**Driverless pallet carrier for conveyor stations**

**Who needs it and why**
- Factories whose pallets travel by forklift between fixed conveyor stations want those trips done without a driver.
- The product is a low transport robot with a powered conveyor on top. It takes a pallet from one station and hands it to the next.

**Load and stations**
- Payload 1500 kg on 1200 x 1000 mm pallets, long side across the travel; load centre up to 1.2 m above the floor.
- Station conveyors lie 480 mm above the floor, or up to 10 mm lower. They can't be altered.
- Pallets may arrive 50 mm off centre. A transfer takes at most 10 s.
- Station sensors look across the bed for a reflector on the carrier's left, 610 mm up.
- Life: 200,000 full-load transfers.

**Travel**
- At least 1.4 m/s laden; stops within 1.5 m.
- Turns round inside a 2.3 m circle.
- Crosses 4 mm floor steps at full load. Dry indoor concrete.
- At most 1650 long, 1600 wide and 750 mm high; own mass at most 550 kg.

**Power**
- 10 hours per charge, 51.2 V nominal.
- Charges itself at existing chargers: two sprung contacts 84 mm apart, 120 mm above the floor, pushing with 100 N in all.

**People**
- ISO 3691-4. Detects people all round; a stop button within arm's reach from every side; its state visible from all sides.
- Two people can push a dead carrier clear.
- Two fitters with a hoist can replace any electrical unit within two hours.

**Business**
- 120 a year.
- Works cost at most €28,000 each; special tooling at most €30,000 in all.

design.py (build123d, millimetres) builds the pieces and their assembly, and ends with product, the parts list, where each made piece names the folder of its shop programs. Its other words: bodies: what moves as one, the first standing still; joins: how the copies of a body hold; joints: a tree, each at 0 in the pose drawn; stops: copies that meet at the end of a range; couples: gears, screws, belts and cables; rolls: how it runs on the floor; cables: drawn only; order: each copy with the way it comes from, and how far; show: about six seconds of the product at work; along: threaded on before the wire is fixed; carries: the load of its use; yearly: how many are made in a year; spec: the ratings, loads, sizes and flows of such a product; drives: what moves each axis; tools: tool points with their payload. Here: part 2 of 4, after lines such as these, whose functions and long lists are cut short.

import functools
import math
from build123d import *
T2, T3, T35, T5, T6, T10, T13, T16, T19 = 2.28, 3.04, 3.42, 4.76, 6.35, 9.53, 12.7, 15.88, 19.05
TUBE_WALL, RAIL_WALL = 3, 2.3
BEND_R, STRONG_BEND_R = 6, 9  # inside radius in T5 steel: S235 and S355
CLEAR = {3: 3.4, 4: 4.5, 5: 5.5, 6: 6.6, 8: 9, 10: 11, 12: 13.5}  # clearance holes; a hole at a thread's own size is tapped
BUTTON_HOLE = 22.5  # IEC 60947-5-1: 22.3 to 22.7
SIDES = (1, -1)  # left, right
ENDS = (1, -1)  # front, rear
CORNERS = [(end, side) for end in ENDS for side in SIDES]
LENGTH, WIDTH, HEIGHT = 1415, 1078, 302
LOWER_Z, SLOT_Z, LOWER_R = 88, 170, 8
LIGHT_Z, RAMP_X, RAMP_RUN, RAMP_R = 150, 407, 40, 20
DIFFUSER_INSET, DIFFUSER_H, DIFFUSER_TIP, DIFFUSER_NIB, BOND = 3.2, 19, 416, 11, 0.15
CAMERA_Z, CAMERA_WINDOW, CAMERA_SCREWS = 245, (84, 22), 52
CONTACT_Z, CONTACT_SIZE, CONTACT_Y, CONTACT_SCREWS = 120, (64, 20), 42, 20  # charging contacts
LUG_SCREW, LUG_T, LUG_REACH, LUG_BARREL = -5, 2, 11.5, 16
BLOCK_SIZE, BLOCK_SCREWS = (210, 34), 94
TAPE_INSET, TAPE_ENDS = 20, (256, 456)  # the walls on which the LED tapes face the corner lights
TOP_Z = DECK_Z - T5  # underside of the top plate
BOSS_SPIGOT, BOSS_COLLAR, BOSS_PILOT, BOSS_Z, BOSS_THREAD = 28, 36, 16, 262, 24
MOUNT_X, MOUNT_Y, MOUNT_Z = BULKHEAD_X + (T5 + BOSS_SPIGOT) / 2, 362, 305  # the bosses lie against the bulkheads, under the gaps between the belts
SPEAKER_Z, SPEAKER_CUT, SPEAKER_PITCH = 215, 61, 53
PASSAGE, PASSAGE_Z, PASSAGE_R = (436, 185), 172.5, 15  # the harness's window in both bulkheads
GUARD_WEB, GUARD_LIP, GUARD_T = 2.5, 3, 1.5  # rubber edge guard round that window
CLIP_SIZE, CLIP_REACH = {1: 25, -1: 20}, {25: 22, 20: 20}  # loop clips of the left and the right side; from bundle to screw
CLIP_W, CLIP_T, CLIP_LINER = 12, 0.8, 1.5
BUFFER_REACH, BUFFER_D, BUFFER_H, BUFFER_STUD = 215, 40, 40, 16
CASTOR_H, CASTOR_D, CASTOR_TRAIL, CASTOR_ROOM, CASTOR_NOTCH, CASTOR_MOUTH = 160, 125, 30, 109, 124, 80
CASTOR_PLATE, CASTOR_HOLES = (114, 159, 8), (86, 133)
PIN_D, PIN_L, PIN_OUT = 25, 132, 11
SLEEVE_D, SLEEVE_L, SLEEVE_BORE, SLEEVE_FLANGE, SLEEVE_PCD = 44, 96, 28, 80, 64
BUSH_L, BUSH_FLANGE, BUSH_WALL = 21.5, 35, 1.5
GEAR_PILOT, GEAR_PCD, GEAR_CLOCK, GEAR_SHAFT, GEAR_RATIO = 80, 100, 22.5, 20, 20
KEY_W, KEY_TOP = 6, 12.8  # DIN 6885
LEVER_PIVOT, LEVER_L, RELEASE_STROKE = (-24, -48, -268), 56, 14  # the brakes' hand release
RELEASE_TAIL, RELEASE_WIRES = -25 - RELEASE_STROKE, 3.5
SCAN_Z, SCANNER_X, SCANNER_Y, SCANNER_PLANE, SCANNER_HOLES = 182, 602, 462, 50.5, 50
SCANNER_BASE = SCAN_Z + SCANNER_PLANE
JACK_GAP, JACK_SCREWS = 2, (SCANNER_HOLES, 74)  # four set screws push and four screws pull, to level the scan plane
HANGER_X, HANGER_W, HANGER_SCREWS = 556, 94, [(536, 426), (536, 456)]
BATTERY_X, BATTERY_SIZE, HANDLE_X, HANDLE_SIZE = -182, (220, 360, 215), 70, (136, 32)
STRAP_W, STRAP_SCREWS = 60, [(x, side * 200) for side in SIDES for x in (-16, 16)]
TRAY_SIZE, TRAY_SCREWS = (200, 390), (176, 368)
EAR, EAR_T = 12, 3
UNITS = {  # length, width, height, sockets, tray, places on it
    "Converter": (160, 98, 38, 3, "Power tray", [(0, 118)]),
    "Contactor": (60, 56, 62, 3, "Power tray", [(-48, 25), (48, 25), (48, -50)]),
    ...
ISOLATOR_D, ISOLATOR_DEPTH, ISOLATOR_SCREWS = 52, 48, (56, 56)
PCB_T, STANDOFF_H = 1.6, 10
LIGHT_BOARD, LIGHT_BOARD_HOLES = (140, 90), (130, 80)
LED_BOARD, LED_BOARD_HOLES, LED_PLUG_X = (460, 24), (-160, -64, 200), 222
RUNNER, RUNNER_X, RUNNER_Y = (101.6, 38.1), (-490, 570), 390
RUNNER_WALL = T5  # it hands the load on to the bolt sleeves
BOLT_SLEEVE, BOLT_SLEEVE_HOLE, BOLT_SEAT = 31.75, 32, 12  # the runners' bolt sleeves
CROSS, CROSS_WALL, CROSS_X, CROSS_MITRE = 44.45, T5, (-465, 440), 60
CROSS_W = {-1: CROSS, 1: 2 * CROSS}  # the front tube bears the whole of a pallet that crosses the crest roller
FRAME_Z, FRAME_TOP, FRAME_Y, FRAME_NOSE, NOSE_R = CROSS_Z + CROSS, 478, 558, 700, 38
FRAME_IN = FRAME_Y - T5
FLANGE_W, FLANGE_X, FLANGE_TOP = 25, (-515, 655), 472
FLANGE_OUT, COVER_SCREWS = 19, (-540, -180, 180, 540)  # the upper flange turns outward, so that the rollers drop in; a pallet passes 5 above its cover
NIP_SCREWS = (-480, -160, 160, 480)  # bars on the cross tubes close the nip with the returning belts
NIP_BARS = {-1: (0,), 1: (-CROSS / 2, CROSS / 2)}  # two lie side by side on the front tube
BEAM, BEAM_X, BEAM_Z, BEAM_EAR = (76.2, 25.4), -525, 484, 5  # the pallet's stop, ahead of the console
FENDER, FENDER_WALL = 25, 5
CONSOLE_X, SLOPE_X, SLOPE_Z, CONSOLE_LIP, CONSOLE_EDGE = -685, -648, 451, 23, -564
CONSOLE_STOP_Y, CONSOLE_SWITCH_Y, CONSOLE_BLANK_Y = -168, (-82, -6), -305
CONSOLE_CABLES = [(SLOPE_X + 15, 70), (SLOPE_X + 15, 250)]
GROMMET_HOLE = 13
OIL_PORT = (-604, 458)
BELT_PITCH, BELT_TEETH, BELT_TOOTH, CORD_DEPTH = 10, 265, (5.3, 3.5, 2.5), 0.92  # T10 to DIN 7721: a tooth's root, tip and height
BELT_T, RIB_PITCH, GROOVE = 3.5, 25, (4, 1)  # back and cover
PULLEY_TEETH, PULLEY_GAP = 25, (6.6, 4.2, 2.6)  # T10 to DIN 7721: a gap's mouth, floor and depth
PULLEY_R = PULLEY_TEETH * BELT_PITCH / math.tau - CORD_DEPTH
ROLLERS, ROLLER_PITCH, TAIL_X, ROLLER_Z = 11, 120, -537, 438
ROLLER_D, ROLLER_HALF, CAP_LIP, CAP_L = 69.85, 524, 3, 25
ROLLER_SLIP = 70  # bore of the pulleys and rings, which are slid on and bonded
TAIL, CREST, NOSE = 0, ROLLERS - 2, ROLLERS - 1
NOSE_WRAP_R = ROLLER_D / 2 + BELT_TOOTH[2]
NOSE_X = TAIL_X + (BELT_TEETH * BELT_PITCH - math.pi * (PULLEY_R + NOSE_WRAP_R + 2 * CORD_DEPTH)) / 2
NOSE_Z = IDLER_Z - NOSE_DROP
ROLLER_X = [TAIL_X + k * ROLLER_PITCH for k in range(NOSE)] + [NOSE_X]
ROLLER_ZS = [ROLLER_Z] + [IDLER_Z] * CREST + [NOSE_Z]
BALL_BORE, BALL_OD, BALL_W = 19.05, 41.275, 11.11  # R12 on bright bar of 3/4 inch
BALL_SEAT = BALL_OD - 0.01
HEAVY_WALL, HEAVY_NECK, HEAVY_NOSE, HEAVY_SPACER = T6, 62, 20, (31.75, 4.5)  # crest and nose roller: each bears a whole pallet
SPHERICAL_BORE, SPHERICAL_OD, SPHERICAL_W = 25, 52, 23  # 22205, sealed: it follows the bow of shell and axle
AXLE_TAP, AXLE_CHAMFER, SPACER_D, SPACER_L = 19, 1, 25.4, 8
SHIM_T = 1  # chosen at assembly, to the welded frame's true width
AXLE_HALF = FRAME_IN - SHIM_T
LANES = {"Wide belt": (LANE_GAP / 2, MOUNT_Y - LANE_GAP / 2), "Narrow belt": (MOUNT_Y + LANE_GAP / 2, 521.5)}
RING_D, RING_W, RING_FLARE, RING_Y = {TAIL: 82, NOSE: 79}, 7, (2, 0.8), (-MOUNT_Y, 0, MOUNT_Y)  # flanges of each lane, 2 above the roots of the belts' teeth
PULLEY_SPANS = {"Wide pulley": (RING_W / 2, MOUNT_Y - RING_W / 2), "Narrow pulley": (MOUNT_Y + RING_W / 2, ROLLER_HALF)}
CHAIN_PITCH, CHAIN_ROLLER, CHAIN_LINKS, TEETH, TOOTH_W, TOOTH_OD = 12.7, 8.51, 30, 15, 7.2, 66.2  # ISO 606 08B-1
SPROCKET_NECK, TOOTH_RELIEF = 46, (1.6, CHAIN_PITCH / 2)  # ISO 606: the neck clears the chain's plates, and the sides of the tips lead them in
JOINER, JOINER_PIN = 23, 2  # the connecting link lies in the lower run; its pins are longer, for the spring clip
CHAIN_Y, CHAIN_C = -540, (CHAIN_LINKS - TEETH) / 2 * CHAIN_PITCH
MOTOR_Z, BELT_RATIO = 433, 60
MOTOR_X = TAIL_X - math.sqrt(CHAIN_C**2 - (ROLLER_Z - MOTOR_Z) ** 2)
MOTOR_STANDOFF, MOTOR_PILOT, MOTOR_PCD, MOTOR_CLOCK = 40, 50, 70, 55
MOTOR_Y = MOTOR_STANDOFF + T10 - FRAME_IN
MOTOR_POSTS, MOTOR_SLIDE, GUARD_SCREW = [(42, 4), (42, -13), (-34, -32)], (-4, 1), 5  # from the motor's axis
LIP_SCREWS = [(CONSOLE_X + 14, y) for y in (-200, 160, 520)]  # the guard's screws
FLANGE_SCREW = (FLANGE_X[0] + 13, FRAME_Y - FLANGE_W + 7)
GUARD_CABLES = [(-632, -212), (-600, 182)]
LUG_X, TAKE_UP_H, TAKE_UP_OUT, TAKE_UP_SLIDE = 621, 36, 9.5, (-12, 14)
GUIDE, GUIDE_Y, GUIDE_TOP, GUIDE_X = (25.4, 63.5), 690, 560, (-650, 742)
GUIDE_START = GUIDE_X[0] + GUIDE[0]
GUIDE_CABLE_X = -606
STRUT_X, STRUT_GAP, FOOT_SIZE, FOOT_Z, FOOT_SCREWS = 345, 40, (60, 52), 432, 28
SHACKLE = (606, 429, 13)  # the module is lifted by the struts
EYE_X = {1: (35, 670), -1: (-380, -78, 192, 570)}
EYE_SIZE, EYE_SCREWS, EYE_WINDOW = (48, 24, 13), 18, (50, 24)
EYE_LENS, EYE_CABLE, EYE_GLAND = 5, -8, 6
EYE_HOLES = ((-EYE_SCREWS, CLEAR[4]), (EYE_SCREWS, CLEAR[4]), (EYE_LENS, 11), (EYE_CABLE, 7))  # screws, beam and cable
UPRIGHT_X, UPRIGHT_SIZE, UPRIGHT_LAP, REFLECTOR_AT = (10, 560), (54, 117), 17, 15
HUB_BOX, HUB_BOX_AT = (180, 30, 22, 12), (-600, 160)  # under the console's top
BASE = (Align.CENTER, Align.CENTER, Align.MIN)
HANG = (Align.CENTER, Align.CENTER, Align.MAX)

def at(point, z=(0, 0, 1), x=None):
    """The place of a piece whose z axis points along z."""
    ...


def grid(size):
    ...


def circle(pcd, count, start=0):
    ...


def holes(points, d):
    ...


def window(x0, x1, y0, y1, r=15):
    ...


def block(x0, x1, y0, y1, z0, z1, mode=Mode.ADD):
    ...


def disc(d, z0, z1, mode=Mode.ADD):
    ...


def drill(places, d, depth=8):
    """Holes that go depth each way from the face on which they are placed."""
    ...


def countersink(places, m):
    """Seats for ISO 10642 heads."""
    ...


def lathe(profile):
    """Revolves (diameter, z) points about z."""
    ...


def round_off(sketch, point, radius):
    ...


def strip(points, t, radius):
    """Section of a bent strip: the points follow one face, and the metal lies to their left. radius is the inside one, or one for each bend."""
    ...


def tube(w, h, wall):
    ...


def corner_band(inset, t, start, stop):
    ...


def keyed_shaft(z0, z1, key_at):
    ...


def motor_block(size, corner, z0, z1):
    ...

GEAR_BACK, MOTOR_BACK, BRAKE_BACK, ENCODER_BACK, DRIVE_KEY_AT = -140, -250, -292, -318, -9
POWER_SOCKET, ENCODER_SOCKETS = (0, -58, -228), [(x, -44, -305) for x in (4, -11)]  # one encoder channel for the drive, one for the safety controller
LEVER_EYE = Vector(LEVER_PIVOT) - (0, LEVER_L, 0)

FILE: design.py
def make_rotor():
    with BuildPart() as rotor:  # sun gear, shaft, magnets, brake disc and encoder shaft
        lathe([(0, -86), (14, -86), (14, -116), (28, -116), (28, GEAR_BACK + 0.1), (19, GEAR_BACK + 0.1), (19, -162), (45, -162), (45, -228), (19, -228), (19, -256), (62, -256),
               (62, -262), (14, -262), (14, -290), (8, -290), (8, -308), (0, -308)])
    return rotor.part


def make_brake():
    x, y, z = LEVER_PIVOT
    with BuildPart() as brake:
        block(x - 6, x + 6, -30, y - 6, z - 7, z + 7)  # fork of the release lever
        block(x - 2.1, x + 2.1, y + 8, y - 6, z - 7, z + 7, Mode.SUBTRACT)
        drill([at(LEVER_PIVOT, (1, 0, 0))], 5.1)
        block(x - 6, x + 6, -30, LEVER_EYE.Y - 6, BRAKE_BACK, BRAKE_BACK + 3)  # the Bowden cable's sheath bears on this
        drill([(x, LEVER_EYE.Y, BRAKE_BACK)], 5)
        lathe([(22, MOTOR_BACK), (87, MOTOR_BACK), (87, BRAKE_BACK), (16, BRAKE_BACK), (16, -262.1), (65, -262.1), (65, -255.9), (22, -255.9)])
    return brake.part


def make_brake_lever():
    with BuildPart() as lever:
        with BuildSketch(at(LEVER_PIVOT, (1, 0, 0))):
            with Locations((-LEVER_L / 2, 0)):
                SlotCenterToCenter(LEVER_L, 10)
        extrude(amount=2, both=True)
        with Locations(at(LEVER_PIVOT, (1, 0, 0))):
            Cylinder(2.5, 12)
    return lever.part


def make_encoder():
    with BuildPart() as encoder:
        lathe([(8.1, BRAKE_BACK), (58, BRAKE_BACK), (58, ENCODER_BACK + 2), (54, ENCODER_BACK), (0, ENCODER_BACK), (0, -310), (8.1, -310)])
        with Locations(*[at(socket, (0, 1, 0)) for socket in ENCODER_SOCKETS]):
            Cylinder(7, 22, align=BASE)
    return encoder.part


def make_bush():
    with BuildPart() as bush:
        lathe([(PIN_D, BUSH_WALL), (BUSH_FLANGE, BUSH_WALL), (BUSH_FLANGE, 0), (SLEEVE_BORE, 0), (SLEEVE_BORE, BUSH_WALL - BUSH_L + 0.6), (SLEEVE_BORE - 0.5, BUSH_WALL - BUSH_L), (PIN_D, BUSH_WALL - BUSH_L)])
    return bush.part


def make_buffer():
    with BuildPart() as buffer:
        disc(BUFFER_D, 0, BUFFER_H)
        disc(8, -BUFFER_STUD, 0)
    return buffer.part


def make_castor_plate():
    with BuildPart() as plate:
        with BuildSketch():
            RectangleRounded(*CASTOR_PLATE[:2], 10)
            holes(grid(CASTOR_HOLES), CLEAR[12])
        extrude(amount=-CASTOR_PLATE[2])
        lathe([(0, -8), (100, -8), (100, -15), (36, -15), (36, -23), (54, -23), (54, -27), (0, -27)])  # upper race and king pin
    return plate.part


def make_castor_fork():
    hub = (-CASTOR_TRAIL, CASTOR_D / 2 - CASTOR_H)
    with BuildPart() as fork:
        lathe([(36.1, -15.05), (104, -15.05), (104, -27), (90, -33), (0, -33), (0, -28), (55, -28), (55, -22.95), (36.1, -22.95)])
        with BuildSketch(Plane.XZ):
            Polygon((-44, -32), (hub[0] - 25, hub[1] + 6), (hub[0] + 20, hub[1] - 16), (40, -32), align=None)
            with Locations(hub):
                Circle(26)
            holes([hub], 25.1)
        extrude(amount=7.8, both=True)
    return fork.part


def make_castor_wheels():
    with BuildPart() as wheels:
        half = [(36, 8), (36, 11), (100, 11), (100, 8), (CASTOR_D - 6, 8), (CASTOR_D, 11), (CASTOR_D, 50), (CASTOR_D - 6, 53), (100, 53), (100, 47), (36, 47), (36, 53), (0, 53)]
        lathe([(d, -z) for d, z in half[::-1]] + [(25, -8), (25, 8)] + half)
    return wheels.part


# ---- Electrics of the base


def make_scanner():
    with BuildPart() as scanner:  # looks along x; the scan plane lies SCANNER_PLANE above its base
        with BuildSketch():
            Circle(50)
            with Locations((-26, 0)):
                RectangleRounded(52, 100, 8)
        extrude(amount=40)
        drill(circle(SCANNER_HOLES * math.sqrt(2), 4), 5, 11)
    return scanner.part


def make_scanner_window():
    with BuildPart() as hood:
        lathe([(0, 40), (72, 40), (86, 70), (86, 77), (80, 80), (0, 80)])
    return hood.part


def make_scanner_hanger():
    seat = SCANNER_BASE + JACK_GAP
    with BuildPart() as hanger:
        section = strip([(HANGER_X - 34, TOP_Z - T5), (HANGER_X - T5, TOP_Z - T5), (HANGER_X - T5, seat), (SCANNER_X + 36, seat)], T5, BEND_R)
        extrude(Plane.XZ.offset(-SCANNER_Y) * section, HANGER_W / 2, both=True)
        drill([(x, y, TOP_Z) for x, y in HANGER_SCREWS] + [(SCANNER_X + x, SCANNER_Y + y, seat) for x, y in grid(JACK_SCREWS)], 5)
        drill([(SCANNER_X + x, SCANNER_Y + y, seat) for x, y in grid((SCANNER_HOLES, SCANNER_HOLES))], CLEAR[5])
    return hanger.part


SOCKET_H = 8
BATTERY_POSTS, POST_Z = {"minus": (70, 1), "data": (70, -1), "enable": (-70, 1)}, 163
PLUS_POST = (-BATTERY_SIZE[0] / 2, UNITS["Main fuse"][5][0][1], POST_Z)  # it faces the fuse, through the open window of the bulkhead


def make_battery():
    with BuildPart() as battery:
        Box(*BATTERY_SIZE, align=BASE)
        fillet(battery.edges().filter_by(Axis.Z), 8)
        fillet(battery.edges().group_by(Axis.Z)[-1] + battery.edges().group_by(Axis.Z)[0], 5)
        with Locations(*[(x, side * BATTERY_SIZE[1] / 2, POST_Z) for x, side in BATTERY_POSTS.values()]):  # keyed sockets
            Box(28, SOCKET_H, 22)
        with Locations(PLUS_POST):
            Box(SOCKET_H, 28, 22)
        half, high = HANDLE_SIZE[0] / 2, BATTERY_SIZE[2] + HANDLE_SIZE[1]
        for end in ENDS:  # carrying handles
            handle = strip([(half, BATTERY_SIZE[2]), (half, high), (-half, high), (-half, BATTERY_SIZE[2])], 7, 8)
            extrude(Plane.YZ.offset(end * HANDLE_X) * handle, 10, both=True)
    return battery.part


def make_battery_tray():
    half = BATTERY_SIZE[0] / 2 + T3 + 0.4
    with BuildPart() as tray:
        extrude(Plane.XZ * strip([(-half, 40), (-half, 0), (half, 0), (half, 40)], T3, T3), 212, both=True)
        drill(STRAP_SCREWS, CLEAR[5])
    return tray.part


def make_battery_strap():
    half, top = BATTERY_SIZE[1] / 2 + 0.5, BATTERY_SIZE[2]
    with BuildPart() as strap:
        extrude(Plane.YZ * strip([(-212, 0), (-half, 0), (-half, top), (half, top), (half, 0), (212, 0)], T3, T3), STRAP_W / 2, both=True)
        drill(STRAP_SCREWS, CLEAR[5])
    return strap.part


def ears(name):
    """Where the screws of all copies of a unit lie on its tray."""
    length, *_, places = UNITS[name]
    return [(x + end * (length + EAR) / 2, y) for x, y in places for end in ENDS]


def tray(name):
    with BuildPart() as plate:
        with BuildSketch():
            RectangleRounded(*TRAY_SIZE, 8)
            holes(grid(TRAY_SCREWS), CLEAR[5])
            holes([point for unit in UNITS if UNITS[unit][4] == name for point in ears(unit)], 4)
            if name == "Control tray":
                holes(grid(LIGHT_BOARD_HOLES), 3)
        extrude(amount=T6)
    return plate.part


def make_power_tray():
    return tray("Power tray")


def make_drive_tray():
    return tray("Drive tray")


def make_control_tray():
    return tray("Control tray")


def sockets(length, width, count):
    """Keyed sockets on a unit's top: one row, or two on a short unit."""
    if length / count < 14:
        return [(end * length / 4, (k - (count / 2 - 1) / 2) * width / (count / 2)) for end in ENDS for k in range(count // 2)]
    return [((k - (count - 1) / 2) * length / count, 0) for k in range(count)]


def cased(length, width, height, count, fins=0, screw=4):
    with BuildPart() as unit:
        with BuildSketch():
            RectangleRounded(length + 2 * EAR, min(width, 30), 4)
            holes([(end * (length + EAR) / 2, 0) for end in ENDS], CLEAR[screw])
        extrude(amount=EAR_T)
        with BuildSketch():
            RectangleRounded(length, width, 4)
        extrude(amount=height)
        with Locations(*[(x, y, height) for x, y in sockets(length, width, count)]):
            Box(12, 14, SOCKET_H, align=BASE)
        for k in range(fins):
            with Locations(*[(0, side * (width / 2 - 6 - 7 * k), height) for side in SIDES]):
                Box(length, 4, 16, mode=Mode.SUBTRACT)
    return unit.part


def make_converter():
    return cased(*UNITS["Converter"][:4], fins=4)


def make_contactor():
    return cased(*UNITS["Contactor"][:4])


def make_brake_relay():
    return cased(*UNITS["Brake relay"][:4])


def make_edge_guard():
    with BuildPart() as guard:
        for grow, half, mode in ((GUARD_LIP, T5 / 2 + GUARD_T, Mode.ADD), (GUARD_LIP, T5 / 2, Mode.SUBTRACT), (0, T5 / 2, Mode.ADD), (-GUARD_WEB, 2 * T5, Mode.SUBTRACT)):
            with BuildSketch():
                RectangleRounded(PASSAGE[0] + 2 * grow, PASSAGE[1] + 2 * grow, PASSAGE_R + grow)
            extrude(amount=half, both=True, mode=mode)
    return guard.part


def clip_radius(d):
    return d / 2 + CLIP_LINER + CLIP_T


def make_cable_clip(d):
    with BuildPart() as clip:  # band and lining as one
        with BuildSketch(Plane.XZ):
            Rectangle(CLIP_REACH[d] + CLIP_W / 2, 2 * CLIP_T, align=(Align.MIN, Align.MIN))
            with Locations((0, clip_radius(d))):
                Circle(clip_radius(d))
                Circle(d / 2, mode=Mode.SUBTRACT)
        extrude(amount=CLIP_W / 2, both=True)
        fillet(clip.edges().filter_by(Axis.Z).group_by(Axis.X)[-1], 0.4 * CLIP_W)
        drill([(CLIP_REACH[d], 0)], 5.3, 2 * CLIP_T)
    return clip.part


def make_isolator():
    with BuildPart() as isolator:
        with BuildSketch():
            RectangleRounded(70, 70, 6)
            holes(grid(ISOLATOR_SCREWS), CLEAR[4])
        extrude(amount=-EAR_T)
        lathe([(0, -ISOLATOR_DEPTH), (ISOLATOR_D, -ISOLATOR_DEPTH), (ISOLATOR_D, 8), (44, 10), (0, 10)])
        with BuildSketch(Plane.XY.offset(10)):  # handle
            SlotOverall(50, 11)
        extrude(amount=14)
    return isolator.part


def make_main_fuse():
    return cased(*UNITS["Main fuse"][:4])


def make_servo_drive():
    return cased(*UNITS["Servo drive"][:4], fins=3)


def make_bus_block():
    return cased(*UNITS["Bus block"][:4])


def make_inertial_sensor():
    return cased(*UNITS["Inertial sensor"][:4])


def make_terminal_strip():
    return cased(*UNITS["Terminal strip"][:4])


def make_computer():
    return cased(*UNITS["Computer"][:4], fins=6)


def make_safety_controller():
    return cased(*UNITS["Safety controller"][:4])


def make_router():
    return cased(*UNITS["Router"][:4])


def make_light_board():
    with BuildPart() as board:
        with BuildSketch():
            Rectangle(*LIGHT_BOARD)
            holes(grid(LIGHT_BOARD_HOLES), 3.2)
        extrude(amount=PCB_T)
    return board.part


def make_led_board():
    with BuildPart() as board:
        with BuildSketch():
            Rectangle(*LED_BOARD)
            holes([(x, 0) for x in LED_BOARD_HOLES], 3.2)
        extrude(amount=PCB_T)
    return board.part


TAPE_T, TAPE_Z = 3, LIGHT_Z + DIFFUSER_H / 2


def make_left_led_tape():
    with BuildPart() as tape:
        extrude(Plane.XY.offset(TAPE_Z) * corner_band(TAPE_INSET - TAPE_T, TAPE_T, *TAPE_ENDS), 6, dir=(0, 0, 1), both=True)
    return tape.part


def make_right_led_tape():
    with BuildPart() as tape:
        add(mirror(make_left_led_tape(), Plane.XZ, mode=Mode.PRIVATE))
    return tape.part


def make_contact_block():
    with BuildPart() as insulator:
        with BuildSketch():
            RectangleRounded(*BLOCK_SIZE, 4)
            holes([(side * BLOCK_SCREWS, 0) for side in SIDES], 5)
            holes([(side * CONTACT_Y + end * CONTACT_SCREWS, 0) for end, side in CORNERS], CLEAR[5])
            with Locations(*[(side * (CONTACT_Y + 1), 0) for side in SIDES]):  # the lugs lie on the copper itself
                RectangleRounded(26, 15, 3, mode=Mode.SUBTRACT)
        extrude(amount=-10)
    return insulator.part


def make_charge_contact():
    with BuildPart() as contact:
        with BuildSketch():
            RectangleRounded(*CONTACT_SIZE, 3)
            holes([(end * CONTACT_SCREWS, 0) for end in ENDS], 5)
            holes([(LUG_SCREW, 0)], 6)
        extrude(amount=T6)
    return contact.part


def make_cable_lug():
    with BuildPart() as lug:
        with BuildSketch():
            with Locations((LUG_REACH / 2, 0)):
                SlotCenterToCenter(LUG_REACH, 11)
            holes([(0, 0)], 6.4)
        extrude(amount=LUG_T)
        with Locations((LUG_REACH, 0)):
            Cylinder(4.25, LUG_BARREL, align=BASE)
    return lug.part


def make_camera():
    with BuildPart() as camera:
        with BuildSketch():
            RectangleRounded(2 * CAMERA_SCREWS + 16, 34, 8)
        extrude(amount=-28)
        with BuildSketch():
            RectangleRounded(CAMERA_WINDOW[0] - 1, CAMERA_WINDOW[1] - 1, 7.5)
        extrude(amount=T5 - 1)
        drill([(x, 0, T5 - 1) for x in (-28, 0, 28)], 12, 1)
        drill([(side * CAMERA_SCREWS, 0) for side in SIDES], 5, 9)
    return camera.part


def make_speaker():
    with BuildPart() as speaker:
        with BuildSketch():
            RectangleRounded(66, 66, 6)
            holes(grid((SPEAKER_PITCH, SPEAKER_PITCH)), 3.6)
        extrude(amount=1.5)
        lathe([(0, 0), (60, 0), (36, -19), (45, -19), (45, -33), (0, -33)])
        with Locations((0, 0, 1.5)):
            Cone(8, 27, 13, align=HANG, mode=Mode.SUBTRACT)
    return speaker.part


def make_antenna():
    with BuildPart() as antenna:
        disc(48, 0, 16)
        fillet(antenna.edges().group_by(Axis.Z)[-1], 6)
        disc(12, -14, 0)
    return antenna.part


def make_module_socket():
    with BuildPart() as socket:
        lathe([(0, -24), (25, -24), (25, 0), (34, 0), (34, 3), (23, 3), (23, 12), (0, 12)])
    return socket.part


PLUG_Z, PLUG_L = 27, 45


def make_module_plug():
    with BuildPart() as plug:
        lathe([(23, 4), (29, 4), (29, 16), (26, 16), (26, PLUG_Z + 11), (0, PLUG_Z + 11), (0, 12), (23, 12)])
        with Locations(at((0, 0, PLUG_Z), (-1, 0, 0))):
            Cylinder(10, PLUG_L, align=BASE)
    return plug.part


# ---- Buttons and sensors in the panels

STOP_DEPTH, SWITCH_DEPTH, RESET_DEPTH, SONAR_DEPTH, INLET_DEPTH, RELEASE_DEPTH = 47, 45, 30, 45, 36, 70


def stop_body(collar):
    with BuildPart() as body:
        lathe([(0, -13), (22, -13), (22, 0), (collar, 0), (collar, 10), (collar - 2, 11), (18.3, 11), (18.3, 5), (0, 5)])
    return body.part


def make_stop_body():
    return stop_body(29.5)


def make_console_stop_body():
    return stop_body(42)


def make_stop_head():
    with BuildPart() as head:
        disc(40, 20, 39)
        fillet(head.edges().group_by(Axis.Z)[-1], 9.5)
        fillet(head.edges().group_by(Axis.Z)[0], 1.5)
        disc(18.2, 10.2, 21)
        with BuildSketch(Plane.XY.offset(39)):  # twist to release
            with PolarLocations(0, 3):
                SlotArc(CenterArc((0, 0), 7.6, 0, 70, mode=Mode.PRIVATE), 1.4)
        extrude(amount=-0.7, mode=Mode.SUBTRACT)
    return head.part


def make_contact_blocks():
    with BuildPart() as contacts:
        with BuildSketch(Plane.XY.offset(-13)):
            RectangleRounded(29.5, 29.5, 2)
        extrude(amount=-6)
        with Locations((0, 0, -19)):
            Box(38, 20, STOP_DEPTH - 19, align=HANG)
        drill([(x, y, -STOP_DEPTH) for x, y in grid((28, 10))], 6.5, 2)
    return contacts.part


def make_switch_body():
    with BuildPart() as body:
        lathe([(0, -SWITCH_DEPTH), (21, -SWITCH_DEPTH), (21, -16), (22, -16), (22, 0), (30, 0), (30, 7.5), (27, 9), (23, 9), (23, 12), (0, 12)])
        with BuildSketch(Plane.XY.offset(12)):
            SlotOverall(27, 7, rotation=45)
        extrude(amount=13)
    return body.part


def make_reset_button():
    with BuildPart() as body:
        lathe([(0, -RESET_DEPTH), (20, -RESET_DEPTH), (20, -16), (22, -16), (22, 0), (28, 0), (28, 1.4), (26.4, 2.2), (19, 2.2), (19, 1), (17, 1), (17, 2.5), (0, 2.5)])
    return body.part


def make_charge_inlet():
    with BuildPart() as inlet:  # with its cap on
        lathe([(0, -INLET_DEPTH), (20, -INLET_DEPTH), (20, -16), (22, -16), (22, 0), (32, 0), (32, 3), (28, 3), (28, 9), (26, 10), (0, 10)])
    return inlet.part


def make_release_body():
    with BuildPart() as body:
        lathe([(0, -RELEASE_DEPTH), (20, -RELEASE_DEPTH), (20, -16), (22, -16), (22, 0), (28, 0), (28, 4), (10.1, 4), (10.1, -20), (14.1, -20), (14.1, RELEASE_TAIL), (0, RELEASE_TAIL)])
        drill([(side * RELEASE_WIRES, 0, -RELEASE_DEPTH) for side in SIDES], 5.5, RELEASE_DEPTH + RELEASE_TAIL)
    return body.part


def make_release_handle():
    with BuildPart() as handle:
        lathe([(0, RELEASE_TAIL), (14, RELEASE_TAIL), (14, RELEASE_TAIL + 5), (10, RELEASE_TAIL + 5), (10, 30), (0, 30)])
        with BuildSketch(Plane.XY.offset(30)):
            SlotOverall(50, 14, rotation=90)
        extrude(amount=12)
        fillet(handle.edges().group_by(Axis.Z)[-1], 4)
    return handle.part


def make_sonar():
    with BuildPart() as body:
        lathe([(0, -SONAR_DEPTH), (12, -SONAR_DEPTH), (12, -35), (22, -35), (22, 0), (30, 0), (30, 1.5), (28, 2.5), (19, 2.5), (18, 1.5), (0, 1.5)])
    return body.part


def make_grommet(wall):
    with BuildPart() as grommet:
        lathe([(9.5, 1.5), (15, 1.5), (16, 0), (GROMMET_HOLE, 0), (GROMMET_HOLE, -wall), (16, -wall), (15, -wall - 1.5), (9.5, -wall - 1.5)])
    return grommet.part


def make_port_plug():
    with BuildPart() as plug:  # closes the hole through which the chain is oiled
        lathe([(0, -T5 - 2), (19, -T5 - 2), (21, -T5 - 0.3), (21, -T5), (19.9, -T5), (19.9, 0), (30, 0), (30, 2.5), (27, 4), (0, 4)])
    return plug.part


def make_blanking_plug():
    with BuildPart() as plug:  # closes a spare button hole
        lathe([(0, -T2 - 2), (21.5, -T2 - 2), (23.4, -T2 - 0.3), (23.4, -T2), (22.4, -T2), (22.4, 0), (30, 0), (30, 0.8), (29, 1.2), (0, 1.2)])
    return plug.part


# ---- Conveyor


def make_runner():
    with BuildPart() as runner:
        extrude(Plane.YZ.offset(RUNNER_X[0]) * tube(*RUNNER, RUNNER_WALL), RUNNER_X[1] - RUNNER_X[0])
        drill([(end * MOUNT_X, MOUNT_Y - RUNNER_Y, 0) for end in ENDS], BOLT_SLEEVE_HOLE, RUNNER[1])
    return runner.part


BOLT_WELL = [(25, RUNNER[1]), (25, BOLT_SEAT), (14, BOLT_SEAT)]
PILOT_SEAT = [(BOSS_PILOT + 2.5, 0), (BOSS_PILOT + 1.5, 0.5), (BOSS_PILOT + 1.5, 3.5), (14, 3.5)]


def make_bolt_sleeve():
    with BuildPart() as sleeve:  # welded into both walls of a runner, it bears the bolt and the load
        lathe([(BOLT_SLEEVE, 0), (BOLT_SLEEVE, RUNNER[1])] + BOLT_WELL + PILOT_SEAT[::-1])
    return sleeve.part


CROSS_HALF, CROSS_RUN = FRAME_Y + 6, CROSS * math.tan(math.radians(CROSS_MITRE))


def cross_tube(end):
    with BuildPart() as cross:
        extrude(Plane.YZ * tube(CROSS_W[end], CROSS, CROSS_WALL), CROSS_HALF, both=True)
        with BuildSketch(Plane.XZ):
            Polygon((-CROSS_HALF, CROSS / 2), (CROSS_RUN - CROSS_HALF, -CROSS / 2), (CROSS_HALF - CROSS_RUN, -CROSS / 2), (CROSS_HALF, CROSS / 2), align=None)
        extrude(amount=CROSS_W[end], both=True, mode=Mode.INTERSECT)
        drill([(x, y, CROSS / 2) for y in NIP_BARS[end] for x in NIP_SCREWS], 5)
    return cross.part


def make_rear_cross_tube():
    return cross_tube(-1)


def make_front_cross_tube():
    return cross_tube(1)


def make_nip_bar():
    with BuildPart() as bar:
        with BuildSketch():
            RectangleRounded(2 * ROLLER_HALF, CROSS, 3)
        extrude(amount=T5)
        countersink([(x, 0, T5) for x in NIP_SCREWS], 5)
    return bar.part


def slides(points, travel, d):
    with Locations(*[(x + sum(travel) / 2, z) for x, z in points]):
        SlotCenterToCenter(travel[1] - travel[0], d)


COVER_Y = FRAME_Y + FLANGE_OUT - 6

def side_frame(side):
    face = Plane.XZ.offset(-side * (FRAME_Y - T5 / 2))
    front, rear, top = BEAM_X + BEAM_EAR, BEAM_X - BEAM[0] - BEAM_EAR, BEAM_Z + BEAM[1] + BEAM_EAR  # the ear that holds the stop beam
    with BuildPart() as frame:
        with BuildSketch(face) as web:
            Polygon((CONSOLE_X, FRAME_Z), (FRAME_NOSE, FRAME_Z), (FRAME_NOSE, FLANGE_TOP), (front, FLANGE_TOP), (front, top), (rear, top), (rear, FRAME_TOP),
                    (SLOPE_X, FRAME_TOP), (CONSOLE_X, SLOPE_Z), align=None)
            fillet(web.vertices().group_by(Axis.X)[-1], NOSE_R)
            fillet(web.vertices().group_by(Axis.Y)[-1], BEAM_EAR)
            for z in (FRAME_Z, FLANGE_TOP):  # room for the flanges, with a relief at each end
                window(front, FLANGE_X[1] + 5, z - 14, z + 14, 2)
        extrude(amount=T5 / 2, both=True)
        corners = [(FRAME_Y - FLANGE_W, FRAME_Z), (FRAME_Y, FRAME_Z), (FRAME_Y, FLANGE_TOP - T5), (FRAME_Y + FLANGE_OUT, FLANGE_TOP - T5)]
        extrude(Plane.YZ.offset(FLANGE_X[0]) * strip([(side * y, z) for y, z in corners][::side], T5, STRONG_BEND_R), FLANGE_X[1] - FLANGE_X[0], dir=(1, 0, 0))
        with BuildSketch(face):
            with Locations(*zip(ROLLER_X[:-1], ROLLER_ZS)):
                Circle(CLEAR[10] / 2)
            slides([(NOSE_X, NOSE_Z)], TAKE_UP_SLIDE, CLEAR[10])
            with Locations(*[(end * STRUT_X, FOOT_Z + up * FOOT_SCREWS / 2) for end, up in CORNERS]):
                Circle(CLEAR[8] / 2)
            if side < 0:
                slides([(MOTOR_X + x, MOTOR_Z + z) for x, z in MOTOR_POSTS], MOTOR_SLIDE, CLEAR[8])  # these set the chain's slack
                with Locations(OIL_PORT):
                    Circle(10)
        extrude(amount=T5, both=True, mode=Mode.SUBTRACT)
        drill([(sum(FLANGE_X) / 2 + x, side * COVER_Y, FLANGE_TOP) for x in COVER_SCREWS], 4)
        drill([(FLANGE_SCREW[0], side * FLANGE_SCREW[1], FRAME_Z)], 5)
    return frame.part


def make_left_side_frame():
    return side_frame(1)


def make_right_side_frame():
    return side_frame(-1)


def make_cover_strip():
    inner = ROLLER_HALF + CAP_LIP + 2
    with BuildPart() as cover:  # over the rollers' ends
        with BuildSketch():
            with Locations((0, inner)):
                RectangleRounded(FLANGE_X[1] - FLANGE_X[0], FRAME_Y + FLANGE_OUT + 2 - inner, 4, align=(Align.CENTER, Align.MIN))
        extrude(amount=T3)
        countersink([(x, COVER_Y, T3) for x in COVER_SCREWS], 4)
    return cover.part


def make_stop_beam():
    with BuildPart() as beam:
        extrude(Plane.YZ * tube(*BEAM, TUBE_WALL), FRAME_IN, both=True)
    return beam.part


def fender_section(inset):
    """A D whose flat back lies on y = 0."""
    half = FENDER / 2 - inset
    with BuildSketch() as section:
        with Locations((0, inset)):
            Rectangle(2 * half, half, align=(Align.CENTER, Align.MIN))
        with Locations((0, FENDER / 2)):
            Circle(half)
    return section.sketch


def make_fender():
    with BuildPart() as fender:
        extrude(Plane.YZ * fender_section(0), ROLLER_HALF, both=True)
        extrude(Plane.YZ * fender_section(FENDER_WALL), ROLLER_HALF, both=True, mode=Mode.SUBTRACT)
    return fender.part


def on_slope(y):
    return at(((CONSOLE_X + SLOPE_X) / 2, y, (SLOPE_Z + FRAME_TOP) / 2), (SLOPE_Z - FRAME_TOP, 0, SLOPE_X - CONSOLE_X), (0, 1, 0))


def make_console():
    with BuildPart() as console:
        section = strip([(FLANGE_X[0] - 6, FRAME_TOP), (SLOPE_X, FRAME_TOP), (CONSOLE_X, SLOPE_Z), (CONSOLE_X, FRAME_Z), (CONSOLE_X + CONSOLE_LIP, FRAME_Z)], T2, T2)
        extrude(Plane.XZ * section, FRAME_IN, both=True)
        block(CONSOLE_X - 1, CONSOLE_X + 2 * CONSOLE_LIP, -WIDTH, -230, FRAME_Z - 1, FRAME_Z + 7, Mode.SUBTRACT)  # no lip where the gear motor drops out
        block(CONSOLE_X, CONSOLE_X + T2, -FRAME_IN, -235, FRAME_Z, FRAME_Z + 7)
        with BuildSketch(Plane.XY.offset(FRAME_TOP)):
            with Locations((CONSOLE_EDGE, 0)):  # the belts come up here; the ears beside them cover the chain
                RectangleRounded(200, 2 * (ROLLER_HALF + CAP_LIP + 2), 3, align=(Align.MIN, Align.CENTER))
            with Locations(*CONSOLE_CABLES):
                Circle(GROMMET_HOLE / 2)
        extrude(amount=2 * T2, both=True, mode=Mode.SUBTRACT)
        drill([on_slope(y) for y in (CONSOLE_STOP_Y, *CONSOLE_SWITCH_Y, CONSOLE_BLANK_Y)], BUTTON_HOLE, 4)
        drill([(HUB_BOX_AT[0], HUB_BOX_AT[1] + end * (HUB_BOX[0] + EAR) / 2, FRAME_TOP) for end in ENDS], 3)
        drill([(x, y, FRAME_Z) for x, y in LIP_SCREWS], 4)
    return console.part


GUARD_SCREWS = [(MOTOR_X + GUARD_SCREW, MOTOR_Y - T10 / 2)] + [(FLANGE_SCREW[0], side * FLANGE_SCREW[1]) for side in SIDES]


def make_chain_guard():
    x0, x1 = CONSOLE_X + 2, CROSS_X[0] - CROSS / 2 - 2
    with BuildPart() as guard:  # closes console, chain and tail roller from below
        with BuildSketch():
            with Locations((x0, 0)):
                RectangleRounded(x1 - x0, 2 * FRAME_Y, 4, align=(Align.MIN, Align.CENTER))
            holes(LIP_SCREWS, CLEAR[4])
            holes(GUARD_SCREWS[1:], CLEAR[5])
            holes(GUARD_CABLES, GROMMET_HOLE)
            with Locations(Vector(GUARD_SCREWS[0]) + (sum(MOTOR_SLIDE) / 2, 0)):
                SlotCenterToCenter(MOTOR_SLIDE[1] - MOTOR_SLIDE[0], CLEAR[5], mode=Mode.SUBTRACT)
        extrude(amount=-T2)
    return guard.part


GUARD_TAP = 9


def make_motor_plate():
    low = FRAME_Z - MOTOR_Z
    with BuildPart() as plate:
        with BuildSketch() as outline:
            Polygon((-44, low), (50, low), (50, 38), (-15, 38), (-44, 17), align=None)  # clear of the console's slope
            fillet(outline.vertices(), 4)
            holes([(0, 0)], MOTOR_PILOT + 0.3)
            holes(circle(MOTOR_PCD, 4, MOTOR_CLOCK), CLEAR[6])
            holes(MOTOR_POSTS, 8)
        extrude(amount=T10)
        drill([at((GUARD_SCREW, low, T10 / 2), (0, 1, 0))], 5, GUARD_TAP + 2)
    return plate.part


CHAIN_OUT = MOTOR_Y - CHAIN_Y  # from the gear's face to the chain
BELT_KEY_AT, BELT_MOTOR_BACK = CHAIN_OUT - 11.5, -250


def make_belt_gear_case():
    with BuildPart() as case:
        lathe([(0, 3), (MOTOR_PILOT, 3), (MOTOR_PILOT, 0), (80, 0), (80, -105), (0, -105)])
        motor_block(60, 6, BELT_MOTOR_BACK, -105)
        disc(30, 3, -18, Mode.SUBTRACT)
        disc(56, -18, -100, Mode.SUBTRACT)
        disc(14.1, -100, -228, Mode.SUBTRACT)
        disc(54, -120, -205, Mode.SUBTRACT)
        drill(circle(MOTOR_PCD, 4, MOTOR_CLOCK), 6, 12)
    return case.part


def make_belt_stator():
    with BuildPart() as stator:
        disc(54, -124, -201)
        disc(31, -124, -201, Mode.SUBTRACT)
    return stator.part


def make_belt_rotor():
    with BuildPart() as rotor:
        lathe([(0, -80), (14, -80), (14, -120.1), (30, -120.1), (30, -204.9), (14, -204.9), (14, -226), (0, -226)])
    return rotor.part


def make_belt_gear_output():
    with BuildPart() as output:
        keyed_shaft(4, CHAIN_OUT + 7, BELT_KEY_AT)
        disc(29.9, 4, -18.1)
        disc(55, -18.1, -99.9)
        disc(14.6, -78, -100, Mode.SUBTRACT)
    return output.part


def tooth_gap():
    """Half of one gap between teeth, to ISO 606: the seat's floor, where seat and flank meet, a point on the flank, and its end beyond the tips."""
    seat, flank = 0.505 * CHAIN_ROLLER, 0.12 * CHAIN_ROLLER * (TEETH + 2)
    half, pitch_r = math.radians(70 - 45 / TEETH), CHAIN_PITCH / 2 / math.sin(math.pi / TEETH)
    way = Vector(-math.cos(half), math.sin(half))
    centre = Vector(pitch_r, 0) + way * (seat + flank)
    return [Vector(pitch_r - seat, 0)] + [centre - way.rotate(Axis.Z, turn) * flank for turn in (0, 8, 16)]


def tooth_side(z, way):
    """From one face of a tooth ring, whose middle is at z, out to the tips."""
    face = z + way * TOOTH_W / 2
    return [(TOOTH_OD - 2 * TOOTH_RELIEF[1], face), (TOOTH_OD, face - way * TOOTH_RELIEF[0])]


def cut_teeth(z):
    floor, meet, on, tip = tooth_gap()
    flip = lambda p: Vector(p.X, -p.Y)
    with BuildSketch() as gap:
        with BuildLine():
            ThreePointArc(meet, floor, flip(meet))
            ThreePointArc(flip(meet), flip(on), flip(tip))
            Polyline(flip(tip), flip(tip) + Vector(2, 0), tip + Vector(2, 0), tip)
            ThreePointArc(tip, on, meet)
        make_face()
    with BuildSketch(Plane.XY.offset(z)) as gaps:
        with PolarLocations(0, TEETH):
            add(gap.sketch)
    extrude(gaps.sketch, TOOTH_W / 2, both=True, mode=Mode.SUBTRACT)


SET_SCREW_AT = -14


def make_motor_sprocket():
    with BuildPart() as sprocket:
        lathe([(GEAR_SHAFT, TOOTH_W / 2), *tooth_side(0, 1), *tooth_side(0, -1)[::-1], (45, -TOOTH_W / 2), (45, TOOTH_W / 2 - 28), (GEAR_SHAFT, TOOTH_W / 2 - 28)])
        cut_teeth(0)
        block(0, KEY_TOP, -KEY_W / 2, KEY_W / 2, -30, 10, Mode.SUBTRACT)
        drill([at((0, 17, SET_SCREW_AT), (0, 1, 0))], 6, 9)
    return sprocket.part


def make_chain():
    pitch_r, run = CHAIN_PITCH / 2 / math.sin(math.pi / TEETH), CHAIN_C / CHAIN_PITCH
    pins = []
    for k in range(CHAIN_LINKS // 2):  # along the upper run and round the far sprocket; the rest is the same, turned
        pins.append(Vector(k * CHAIN_PITCH, pitch_r) if k < run else Vector(CHAIN_C, 0) + Vector(0, pitch_r).rotate(Axis.Z, (run - k) * 360 / TEETH))
    pins += [Vector(CHAIN_C, 0) - p for p in pins]
    links = [Location((p + q) / 2, (0, 0, math.degrees(math.atan2(q.Y - p.Y, q.X - p.X)))) for p, q in zip(pins, pins[1:] + pins[:1])]
    with BuildPart() as chain:
        for places, z, high in ((links[::2], 3.88, 11.8), (links[1::2], 5.7, 10.9)):
            with BuildSketch(Plane.XY.offset(z), Plane.XY.offset(-z - 1.6)):
                with Locations(*places):
                    SlotCenterToCenter(CHAIN_PITCH, high)
            extrude(amount=1.6)
        with Locations(*pins):
            Cylinder(CHAIN_ROLLER / 2 - 0.05, 7.76)
            Cylinder(2.2, 17)
        with Locations(links[JOINER]):
            with GridLocations(CHAIN_PITCH, 0, 2, 1):
                disc(4.4, 0, 8.5 + JOINER_PIN)
        with BuildSketch(Plane.XY.offset(7.6)):  # spring clip
            with Locations(links[JOINER]):
                SlotCenterToCenter(CHAIN_PITCH, 9)
                Rectangle(CHAIN_PITCH, 1, align=(Align.MIN, Align.CENTER), mode=Mode.SUBTRACT)
                SlotCenterToCenter(4, 4, mode=Mode.SUBTRACT)
        extrude(amount=0.8)
    return chain.part


def roller_shell(wall):
    with BuildPart() as roller:
        disc(ROLLER_D, -ROLLER_HALF, ROLLER_HALF)
        disc(ROLLER_D - 2 * wall, -ROLLER_HALF, ROLLER_HALF, Mode.SUBTRACT)
    return roller.part


def make_roller_tube():
    return roller_shell(TUBE_WALL)


def make_heavy_tube():
    return roller_shell(HEAVY_WALL)


def pulley_section():
    mouth, floor, depth = PULLEY_GAP
    with BuildSketch() as section:
        Circle(PULLEY_R)
        with PolarLocations(PULLEY_R, PULLEY_TEETH, 90):
            Polygon((0, -mouth / 2), (0, mouth / 2), (-depth, floor / 2), (-depth, -floor / 2), align=None, mode=Mode.SUBTRACT)
        Circle(ROLLER_SLIP / 2, mode=Mode.SUBTRACT)
    return section.sketch


def pulley(name):
    with BuildPart() as sleeve:
        extrude(pulley_section(), (PULLEY_SPANS[name][1] - PULLEY_SPANS[name][0]) / 2, both=True)
    return sleeve.part


def make_wide_pulley():
    return pulley("Wide pulley")


def make_narrow_pulley():
    return pulley("Narrow pulley")


def ring_rim(d):
    """From one face over the rim to the other: both sides are flared, to lead the belts in."""
    half = [(d - 2 * RING_FLARE[0], RING_W / 2), (d, RING_W / 2 - RING_FLARE[1])]
    return half + [(across, -z) for across, z in half[::-1]]


def lane_ring(d):
    with BuildPart() as ring:
        lathe([(ROLLER_SLIP, RING_W / 2), *ring_rim(d), (ROLLER_SLIP, -RING_W / 2)])
    return ring.part


def make_pulley_flange():
    return lane_ring(RING_D[TAIL])


def make_belt_ring():
    return lane_ring(RING_D[NOSE])


CAP_D, CAP_KNURL = 74, 0.08  # knurled, and pressed into the tube
TEETH_AT = -CHAIN_Y - ROLLER_HALF - CAP_LIP
CAP_NOSE, CAP_NECK = TEETH_AT + TOOTH_W / 2, 48  # the nose brings the bearing close to the frame


def cap_spigot(wall, lip):
    """On the tail and nose roller the lip is the outer belt's flange, and is flared like the rings."""
    d = ROLLER_D - 2 * wall + CAP_KNURL
    flare = [(lip - 2 * RING_FLARE[0], -CAP_LIP), (lip, RING_FLARE[1] - CAP_LIP)] if lip > CAP_D else [(lip, -CAP_LIP)]
    return [(d - 2, -CAP_L), (d, 2 - CAP_L), (d, -CAP_LIP), *flare]


def cap_face(lip, neck, nose):
    return [(lip, -0.5), (lip - 1, 0), (neck, 0), (neck, nose - 0.5), (neck - 1, nose)]


def cap_seat(d, width, nose, bore):
    return [(d + 1, nose), (d, nose - 0.5), (d, nose - width), (bore, nose - width), (bore, -CAP_L)]


CAP_SEAT = cap_seat(BALL_SEAT, BALL_W, CAP_NOSE, 36)
CAPS = {  # spigot, face and bearing seat
    "Roller cap": (cap_spigot(TUBE_WALL, CAP_D), cap_face(CAP_D, CAP_NECK, CAP_NOSE), CAP_SEAT),
    "Tail cap": (cap_spigot(TUBE_WALL, RING_D[TAIL]), cap_face(RING_D[TAIL], CAP_NECK, CAP_NOSE), CAP_SEAT),
    "Heavy cap": (cap_spigot(HEAVY_WALL, RING_D[NOSE]), cap_face(RING_D[NOSE], HEAVY_NECK, HEAVY_NOSE), cap_seat(SPHERICAL_OD - 0.02, SPHERICAL_W, HEAVY_NOSE, 46)),
}


def end_cap(name):
    spigot, face, seat = CAPS[name]
    with BuildPart() as cap:
        lathe(spigot + face + seat)
    return cap.part


def make_roller_cap():
    return end_cap("Roller cap")


def make_tail_cap():
    return end_cap("Tail cap")


def make_heavy_cap():
    return end_cap("Heavy cap")


def make_sprocket_cap():
    with BuildPart() as cap:
        lathe(CAPS["Tail cap"][0] + [(RING_D[TAIL], 0), (SPROCKET_NECK, 0), (SPROCKET_NECK, CAP_NOSE - TOOTH_W)] + tooth_side(TEETH_AT, -1) + tooth_side(TEETH_AT, 1)[::-1] + CAP_SEAT)
        cut_teeth(TEETH_AT)
    return cap.part


AXLE_PLAY = 0.02


def fixed_axle(bore):
    with BuildPart() as axle:  # it also keeps the side frames from twisting
        disc(bore - AXLE_PLAY, -AXLE_HALF, AXLE_HALF)
        chamfer(axle.edges().filter_by(GeomType.CIRCLE), AXLE_CHAMFER)
        drill([(0, 0, end * AXLE_HALF) for end in ENDS], 10, AXLE_TAP + 4)
    return axle.part


def make_roller_axle():
    return fixed_axle(BALL_BORE)


def make_heavy_axle():
    return fixed_axle(SPHERICAL_BORE)


def make_shim():
    with BuildPart() as shim:
        disc(30, 0, SHIM_T)
        disc(10.5, 0, SHIM_T, Mode.SUBTRACT)
    return shim.part


def axle_spacer(d, length):
    with BuildPart() as spacer:
        disc(d, 0, length)
        disc(d - 2 * TUBE_WALL, 0, length, Mode.SUBTRACT)
    return spacer.part


def make_roller_spacer():
    return axle_spacer(SPACER_D, SPACER_L)


def make_heavy_spacer():
    return axle_spacer(*HEAVY_SPACER)


BALL_RINGS, SPHERICAL_RINGS = (BALL_BORE, 26, 36, BALL_OD, BALL_W), (SPHERICAL_BORE, 32.5, 46, SPHERICAL_OD, SPHERICAL_W)  # bore, shoulder, track, outside, width


def race(shoulder, track, width, play):
    """Where the rings part; balls or rollers and cage count to the inner one."""
    half = [(shoulder + play, 0), (shoulder + play, 2 - play / 2), (track + play, 2 - play / 2)]
    return half + [(d, width - z) for d, z in half[::-1]]


def make_bearing_outer(bore, shoulder, track, outside, width):
    with BuildPart() as ring:
        lathe([(outside - 0.6, 0), (outside, 0.3), (outside, width - 0.3), (outside - 0.6, width)] + race(shoulder, track, width, 0.1)[::-1])
    return ring.part


def make_bearing_inner(bore, shoulder, track, outside, width):
    with BuildPart() as ring:
        lathe(race(shoulder, track, width, 0) + [(bore, width), (bore, 0)])
    return ring.part


def belt_path(lift):
    """The belts' way from the top of the tail roller over crest and nose and back, lift above the roots of their teeth."""
    wraps = [(Vector(ROLLER_X[k] - TAIL_X, ROLLER_ZS[k] - ROLLER_Z), r + lift) for k, r in ((TAIL, PULLEY_R), (CREST, NOSE_WRAP_R), (NOSE, NOSE_WRAP_R))]
    runs = []
    for (a, r), (b, s) in zip(wraps, wraps[1:] + wraps[:1]):
        outward = (b - a).normalized().rotate(Axis.Z, math.degrees(math.acos((r - s) / (b - a).length)))
        runs.append((a + outward * r, b + outward * s))
    edges = []
    for (start, end), (onward, _) in zip(runs, runs[1:] + runs[:1]):
        edges += [Edge.make_line(start, end), Edge.make_tangent_arc(end, end - start, onward)]
    return edges


def along(edges, count):
    """Evenly spaced places on a closed path, with y pointing out of it."""
    places, step, passed = [], sum(edge.length for edge in edges) / count, 0
    for edge in edges:
        while len(places) < count and len(places) * step < passed + edge.length:
            share = (len(places) * step - passed) / edge.length
            places.append(Plane(edge @ share, x_dir=edge % share, z_dir=(0, 0, 1)).location)
        passed += edge.length
    return places


@functools.cache
def belt_section():
    (root, tip, high), cords = BELT_TOOTH, belt_path(CORD_DEPTH)
    flare = (root - tip) / 2 / high * CORD_DEPTH
    with BuildSketch() as section:
        add(Face(Wire(belt_path(BELT_T))))
        add(Face(Wire(belt_path(0))), mode=Mode.SUBTRACT)
        with Locations(*along(cords, BELT_TEETH)):
            Polygon((root / 2 + flare, 0), (-root / 2 - flare, 0), (-tip / 2, -high - CORD_DEPTH), (tip / 2, -high - CORD_DEPTH), align=None)
        with Locations(*[place * Pos(0, BELT_T - CORD_DEPTH) for place in along(cords, BELT_TEETH * BELT_PITCH // RIB_PITCH)]):
            Rectangle(GROOVE[0], 2 * GROOVE[1], mode=Mode.SUBTRACT)
    return section.sketch


def belt(name):
    width = LANES[name][1] - LANES[name][0]
    with BuildPart() as loop:
        extrude(Plane.XZ.offset(-width / 2) * belt_section(), width, dir=Plane.XZ.z_dir)
    return loop.part


def make_wide_belt():
    return belt("Wide belt")


def make_narrow_belt():
    return belt("Narrow belt")


def make_take_up_block():
    with BuildPart() as slider:
        with BuildSketch():
            RectangleRounded(TAKE_UP_H, TAKE_UP_H, 5)
            holes([(0, 0)], CLEAR[10])
        extrude(amount=T16)
    return slider.part


def make_take_up_lug():
    with BuildPart() as lug:
        with BuildSketch() as outline:
            with Locations((-TAKE_UP_OUT, 0)):
                Rectangle(2 * TAKE_UP_OUT, TAKE_UP_H, align=(Align.MIN, Align.CENTER))
            fillet(outline.vertices().group_by(Axis.X)[-1], 8)
            holes([(0, 0)], 8)
        extrude(amount=T10)
    return lug.part


def guide_rail(side):
    outside = lambda x: at((x, side * GUIDE[0] / 2, 0), (0, side, 0))
    with BuildPart() as rail:
        extrude(Plane.YZ.offset(GUIDE_START) * tube(*GUIDE, RAIL_WALL), GUIDE_X[1] - GUIDE_START)
        with BuildSketch(Plane.XZ):
            with Locations(*[(x, 0) for x in EYE_X[side]]):
                RectangleRounded(*EYE_WINDOW, 6)
        extrude(amount=side * GUIDE[0], mode=Mode.SUBTRACT)
        for offset, d in EYE_HOLES:
            drill([outside(x + offset) for x in EYE_X[side]], d, 5)
        drill([(GUIDE_CABLE_X, 0, -GUIDE[1] / 2)], GROMMET_HOLE, 5)
    return rail.part


def make_left_guide_rail():
    return guide_rail(1)


def make_right_guide_rail():
    return guide_rail(-1)


def make_stop_rail():
    with BuildPart() as rail:  # open to the rear
        with BuildSketch(Plane.YZ):
            Rectangle(GUIDE[1], GUIDE[0], align=(Align.CENTER, Align.MIN))
            window(TUBE_WALL - GUIDE[1] / 2, GUIDE[1] / 2 - TUBE_WALL, TUBE_WALL, 2 * GUIDE[0], 0)
        extrude(amount=GUIDE_Y, both=True)
        for offset, d in EYE_HOLES:
            drill([(offset, 0)], d)
    return rail.part


def make_strut():
    root, seat, low, inner, outer = FRAME_Y + T19 + T5, GUIDE_TOP - GUIDE[1], FOOT_Z - 22, GUIDE_Y - GUIDE[0] + 1.5, GUIDE_Y - 2
    with BuildPart() as strut:  # it stays under the belts' top until it is behind the rail's guiding face
        with BuildSketch() as outline:
            corners = [(root, low), (622, low), (outer, 458), (outer, seat), (inner, seat), (inner, FLANGE_TOP), (622, FOOT_Z + 16), (root, FOOT_Z + 16)]
            Polygon(*corners, align=None)
            for k in (1, 2, 5, 6):
                round_off(outline, corners[k], 12)
            holes([SHACKLE[:2]], SHACKLE[2])
        extrude(amount=T10 / 2, both=True)
    return strut.part


def foot(t, d):
    with BuildPart() as plate:
        with BuildSketch():
            RectangleRounded(*FOOT_SIZE, 4)
            holes([(0, up * FOOT_SCREWS / 2) for up in SIDES], d)
        extrude(amount=t)
    return plate.part


def make_strut_foot():
    return foot(T5, CLEAR[8])


def make_strut_pad():
    return foot(T19, 8)


def make_upright():
    with BuildPart() as upright:  # the stations' sensors find the carrier by its reflector
        with BuildSketch():
            with Locations((0, -UPRIGHT_LAP)):
                RectangleRounded(*UPRIGHT_SIZE, 9, align=(Align.CENTER, Align.MIN))
            holes([(end * EYE_SCREWS, REFLECTOR_AT) for end in ENDS], 4)
        extrude(amount=T5)
    return upright.part


def make_photo_eye():
    with BuildPart() as eye:
        with BuildSketch():
            RectangleRounded(*EYE_SIZE[:2], 3)
            holes([(end * EYE_SCREWS, 0) for end in ENDS], CLEAR[4])
        extrude(amount=EYE_SIZE[2])
        chamfer(eye.faces().sort_by(Axis.Z)[-1].outer_wire().edges(), 1)
        drill([(EYE_LENS, 0)], 9, 1)
        with Locations((EYE_CABLE, 0)):  # the lead's strain relief
            Cylinder(3, EYE_GLAND, align=HANG)
    return eye.part


def make_reflector():
    with BuildPart() as reflector:
        with BuildSketch():
            with Locations((0, -9)):
                RectangleRounded(46, 86, 5, align=(Align.CENTER, Align.MIN))
            holes([(end * EYE_SCREWS, 0) for end in ENDS], CLEAR[4])
        extrude(amount=5)
    return reflector.part


def make_sensor_hub():
    return cased(*HUB_BOX, screw=3)


def tube_plug(w, h, wall):
    with BuildPart() as plug:
        with BuildSketch():
            RectangleRounded(w, h, 2 * wall)
        extrude(amount=3)
        extrude(tube(w - 2 * wall, h - 2 * wall, wall / 2 + 0.01), 15, dir=(0, 0, -1))
    return plug.part


def make_runner_plug():
    return tube_plug(*RUNNER, RUNNER_WALL)


def make_rail_plug():
    return tube_plug(*GUIDE, RAIL_WALL)


# ---- Screws and nuts

SCREW_KINDS = {
    "Cap screw": ("ISO4762", ["M6x12", "M6x20", "M8x20", "M10x30", "M12x20"]),
    "Button screw": ("ISO7380", ["M3x6", "M4x6", "M4x8", "M4x10", "M4x20", "M5x10", "M5x12", "M5x16", "M6x8", "M8x16", "M10x20", "M10x35"]),
    "Countersunk screw": ("ISO10642", ["M4x8", "M5x10", "M5x16"]),
    "Set screw": ("ISO4026", ["M5x8", "M6x12", "M8x50"]),
}
SCREWS = {f"{kind} {size}": f"{standard} {size}" for kind, (standard, sizes) in SCREW_KINDS.items() for size in sizes}
NUTS = {"Nut M4": (4, 7, 3.2), "Thin nut M8": (8, 13, 4), "Panel nut M12x1": (12, 17, 4), "Panel nut M22x1": (22, 25, 3), "Panel nut M22x1.5": (22, 27, 3), "Lock nut M25": (25, 30, 3.5), "Lock nut M48": (48, 55, 5)}
STANDOFFS = {"Standoff M3": (3, 5.5, STANDOFF_H, 6), "Standoff M5": (5, 8, SLOT_Z - LIGHT_Z, 8), "Standoff M8": (8, 13, MOTOR_STANDOFF, 9)}


def screw(d, length, head, key, top):
    with BuildPart() as part:
        lathe([(0, -length), (0.8 * d, -length), (d, 0.1 * d - length), *head, (0, top)])
        with BuildSketch(Plane.XY.offset(top)):
            RegularPolygon(key / 2, 6, major_radius=False)
        extrude(amount=-0.4 * d, mode=Mode.SUBTRACT)
    return part.part


def make_screw(name):
    standard, size = name.split(" M")
    d, length = map(int, size.split("x"))
    small_key = {3: 2, 4: 2.5, 5: 3, 6: 4, 8: 5, 10: 6, 12: 8}.get(d)
    if standard == "ISO4762":
        across, key = {4: (7, 3), 5: (8.5, 4), 6: (10, 5), 8: (13, 6), 10: (16, 8), 12: (18, 10)}[d]
        return screw(d, length, [(d, 0), (across, 0), (across, 0.9 * d), (0.9 * across, d)], key, d)
    if standard == "ISO7380":
        across = {3: 5.7, 4: 7.6, 5: 9.5, 6: 10.5, 8: 14, 10: 17.5, 12: 21}[d]
        return screw(d, length, [(d, 0), (across, 0), (across, 0.08 * d), (0.85 * across, 0.3 * d), (0.48 * across, 0.55 * d)], small_key, 0.55 * d)
    if standard == "ISO10642":
        return screw(d, length, [(d, -0.62 * d), (2.24 * d, 0)], small_key, 0)
    return screw(d, length, [(d, 0)], d / 2, 0)


def make_nut(d, flats, high):
    with BuildPart() as nut:
        with BuildSketch():
            RegularPolygon(flats / 2, 6, major_radius=False)
            if d:
                Circle(d / 2, mode=Mode.SUBTRACT)
        extrude(amount=high)
    return nut.part


def make_standoff(m, flats, high, stud):
    with BuildPart() as standoff:
        add(make_nut(0, flats, high))
        disc(m, -stud, 0)
        drill([(0, 0, high)], m, 2 * m)
    return standoff.part


def make_washer():
    with BuildPart() as washer:
        disc(24, 0, 2.5)
        disc(13, 0, 2.5, Mode.SUBTRACT)
    return washer.part


# ---- Where the pieces go, and in which order

PLACES, BODIES, JOINS, ORDER = {}, {"frame": []}, [], []
HERE, FLIP = Location(), Rot(180, 0, 0)
UP, DOWN, AHEAD, ASTERN = (0, 0, 1), (0, 0, -1), (1, 0, 0), (-1, 0, 0)
TURN, HAND = {1: HERE, -1: Rot(0, 0, 180)}, {1: HERE, -1: FLIP}
SIDE_NAME, END_NAME = {1: "left", -1: "right"}, {1: "front", -1: "rear"}


def put(piece, places, body="frame"):
    """Places copies of a piece and returns their names."""
    first = len(PLACES.setdefault(piece, []))
    PLACES[piece] += places if isinstance(places, list) else [places]
    names = [f"{piece}-{k + 1}" for k in range(first, len(PLACES[piece]))]
    BODIES.setdefault(body, []).extend(names)
    return names


def bring(steps, names, way, travel):
    steps.append({"put": names, "from": list(way), "travel": travel})
    return names


def axis(place, way=UP):
    return [round(v, 6) for v in (place * Pos(way)).position - place.position]


def fit(steps, piece, places, travel=40, way=None, body="frame"):
    """Places copies and brings them in, along their own z unless a way is given."""
    first = places[0] if isinstance(places, list) else places
    return bring(steps, put(piece, places, body), way or axis(first), travel)


def mount(steps, name, group, *path):
    """Brings in a group that was built on the bench; the path leads from its place outward."""
    steps += [{"group": name, "steps": group}, {"put": ["@" + name], "path": [list(move) for move in path]}]


def pattern(place, points, z=0, turn=HERE):
    return [place * Pos(x, y, z) * turn for x, y in points]


def join(kind, names, *others):
    JOINS.extend([name, other, kind] for name in names for other in others)


def upright(y, x=0, z=0):
    return at((x, y, z), (0, -1, 0))
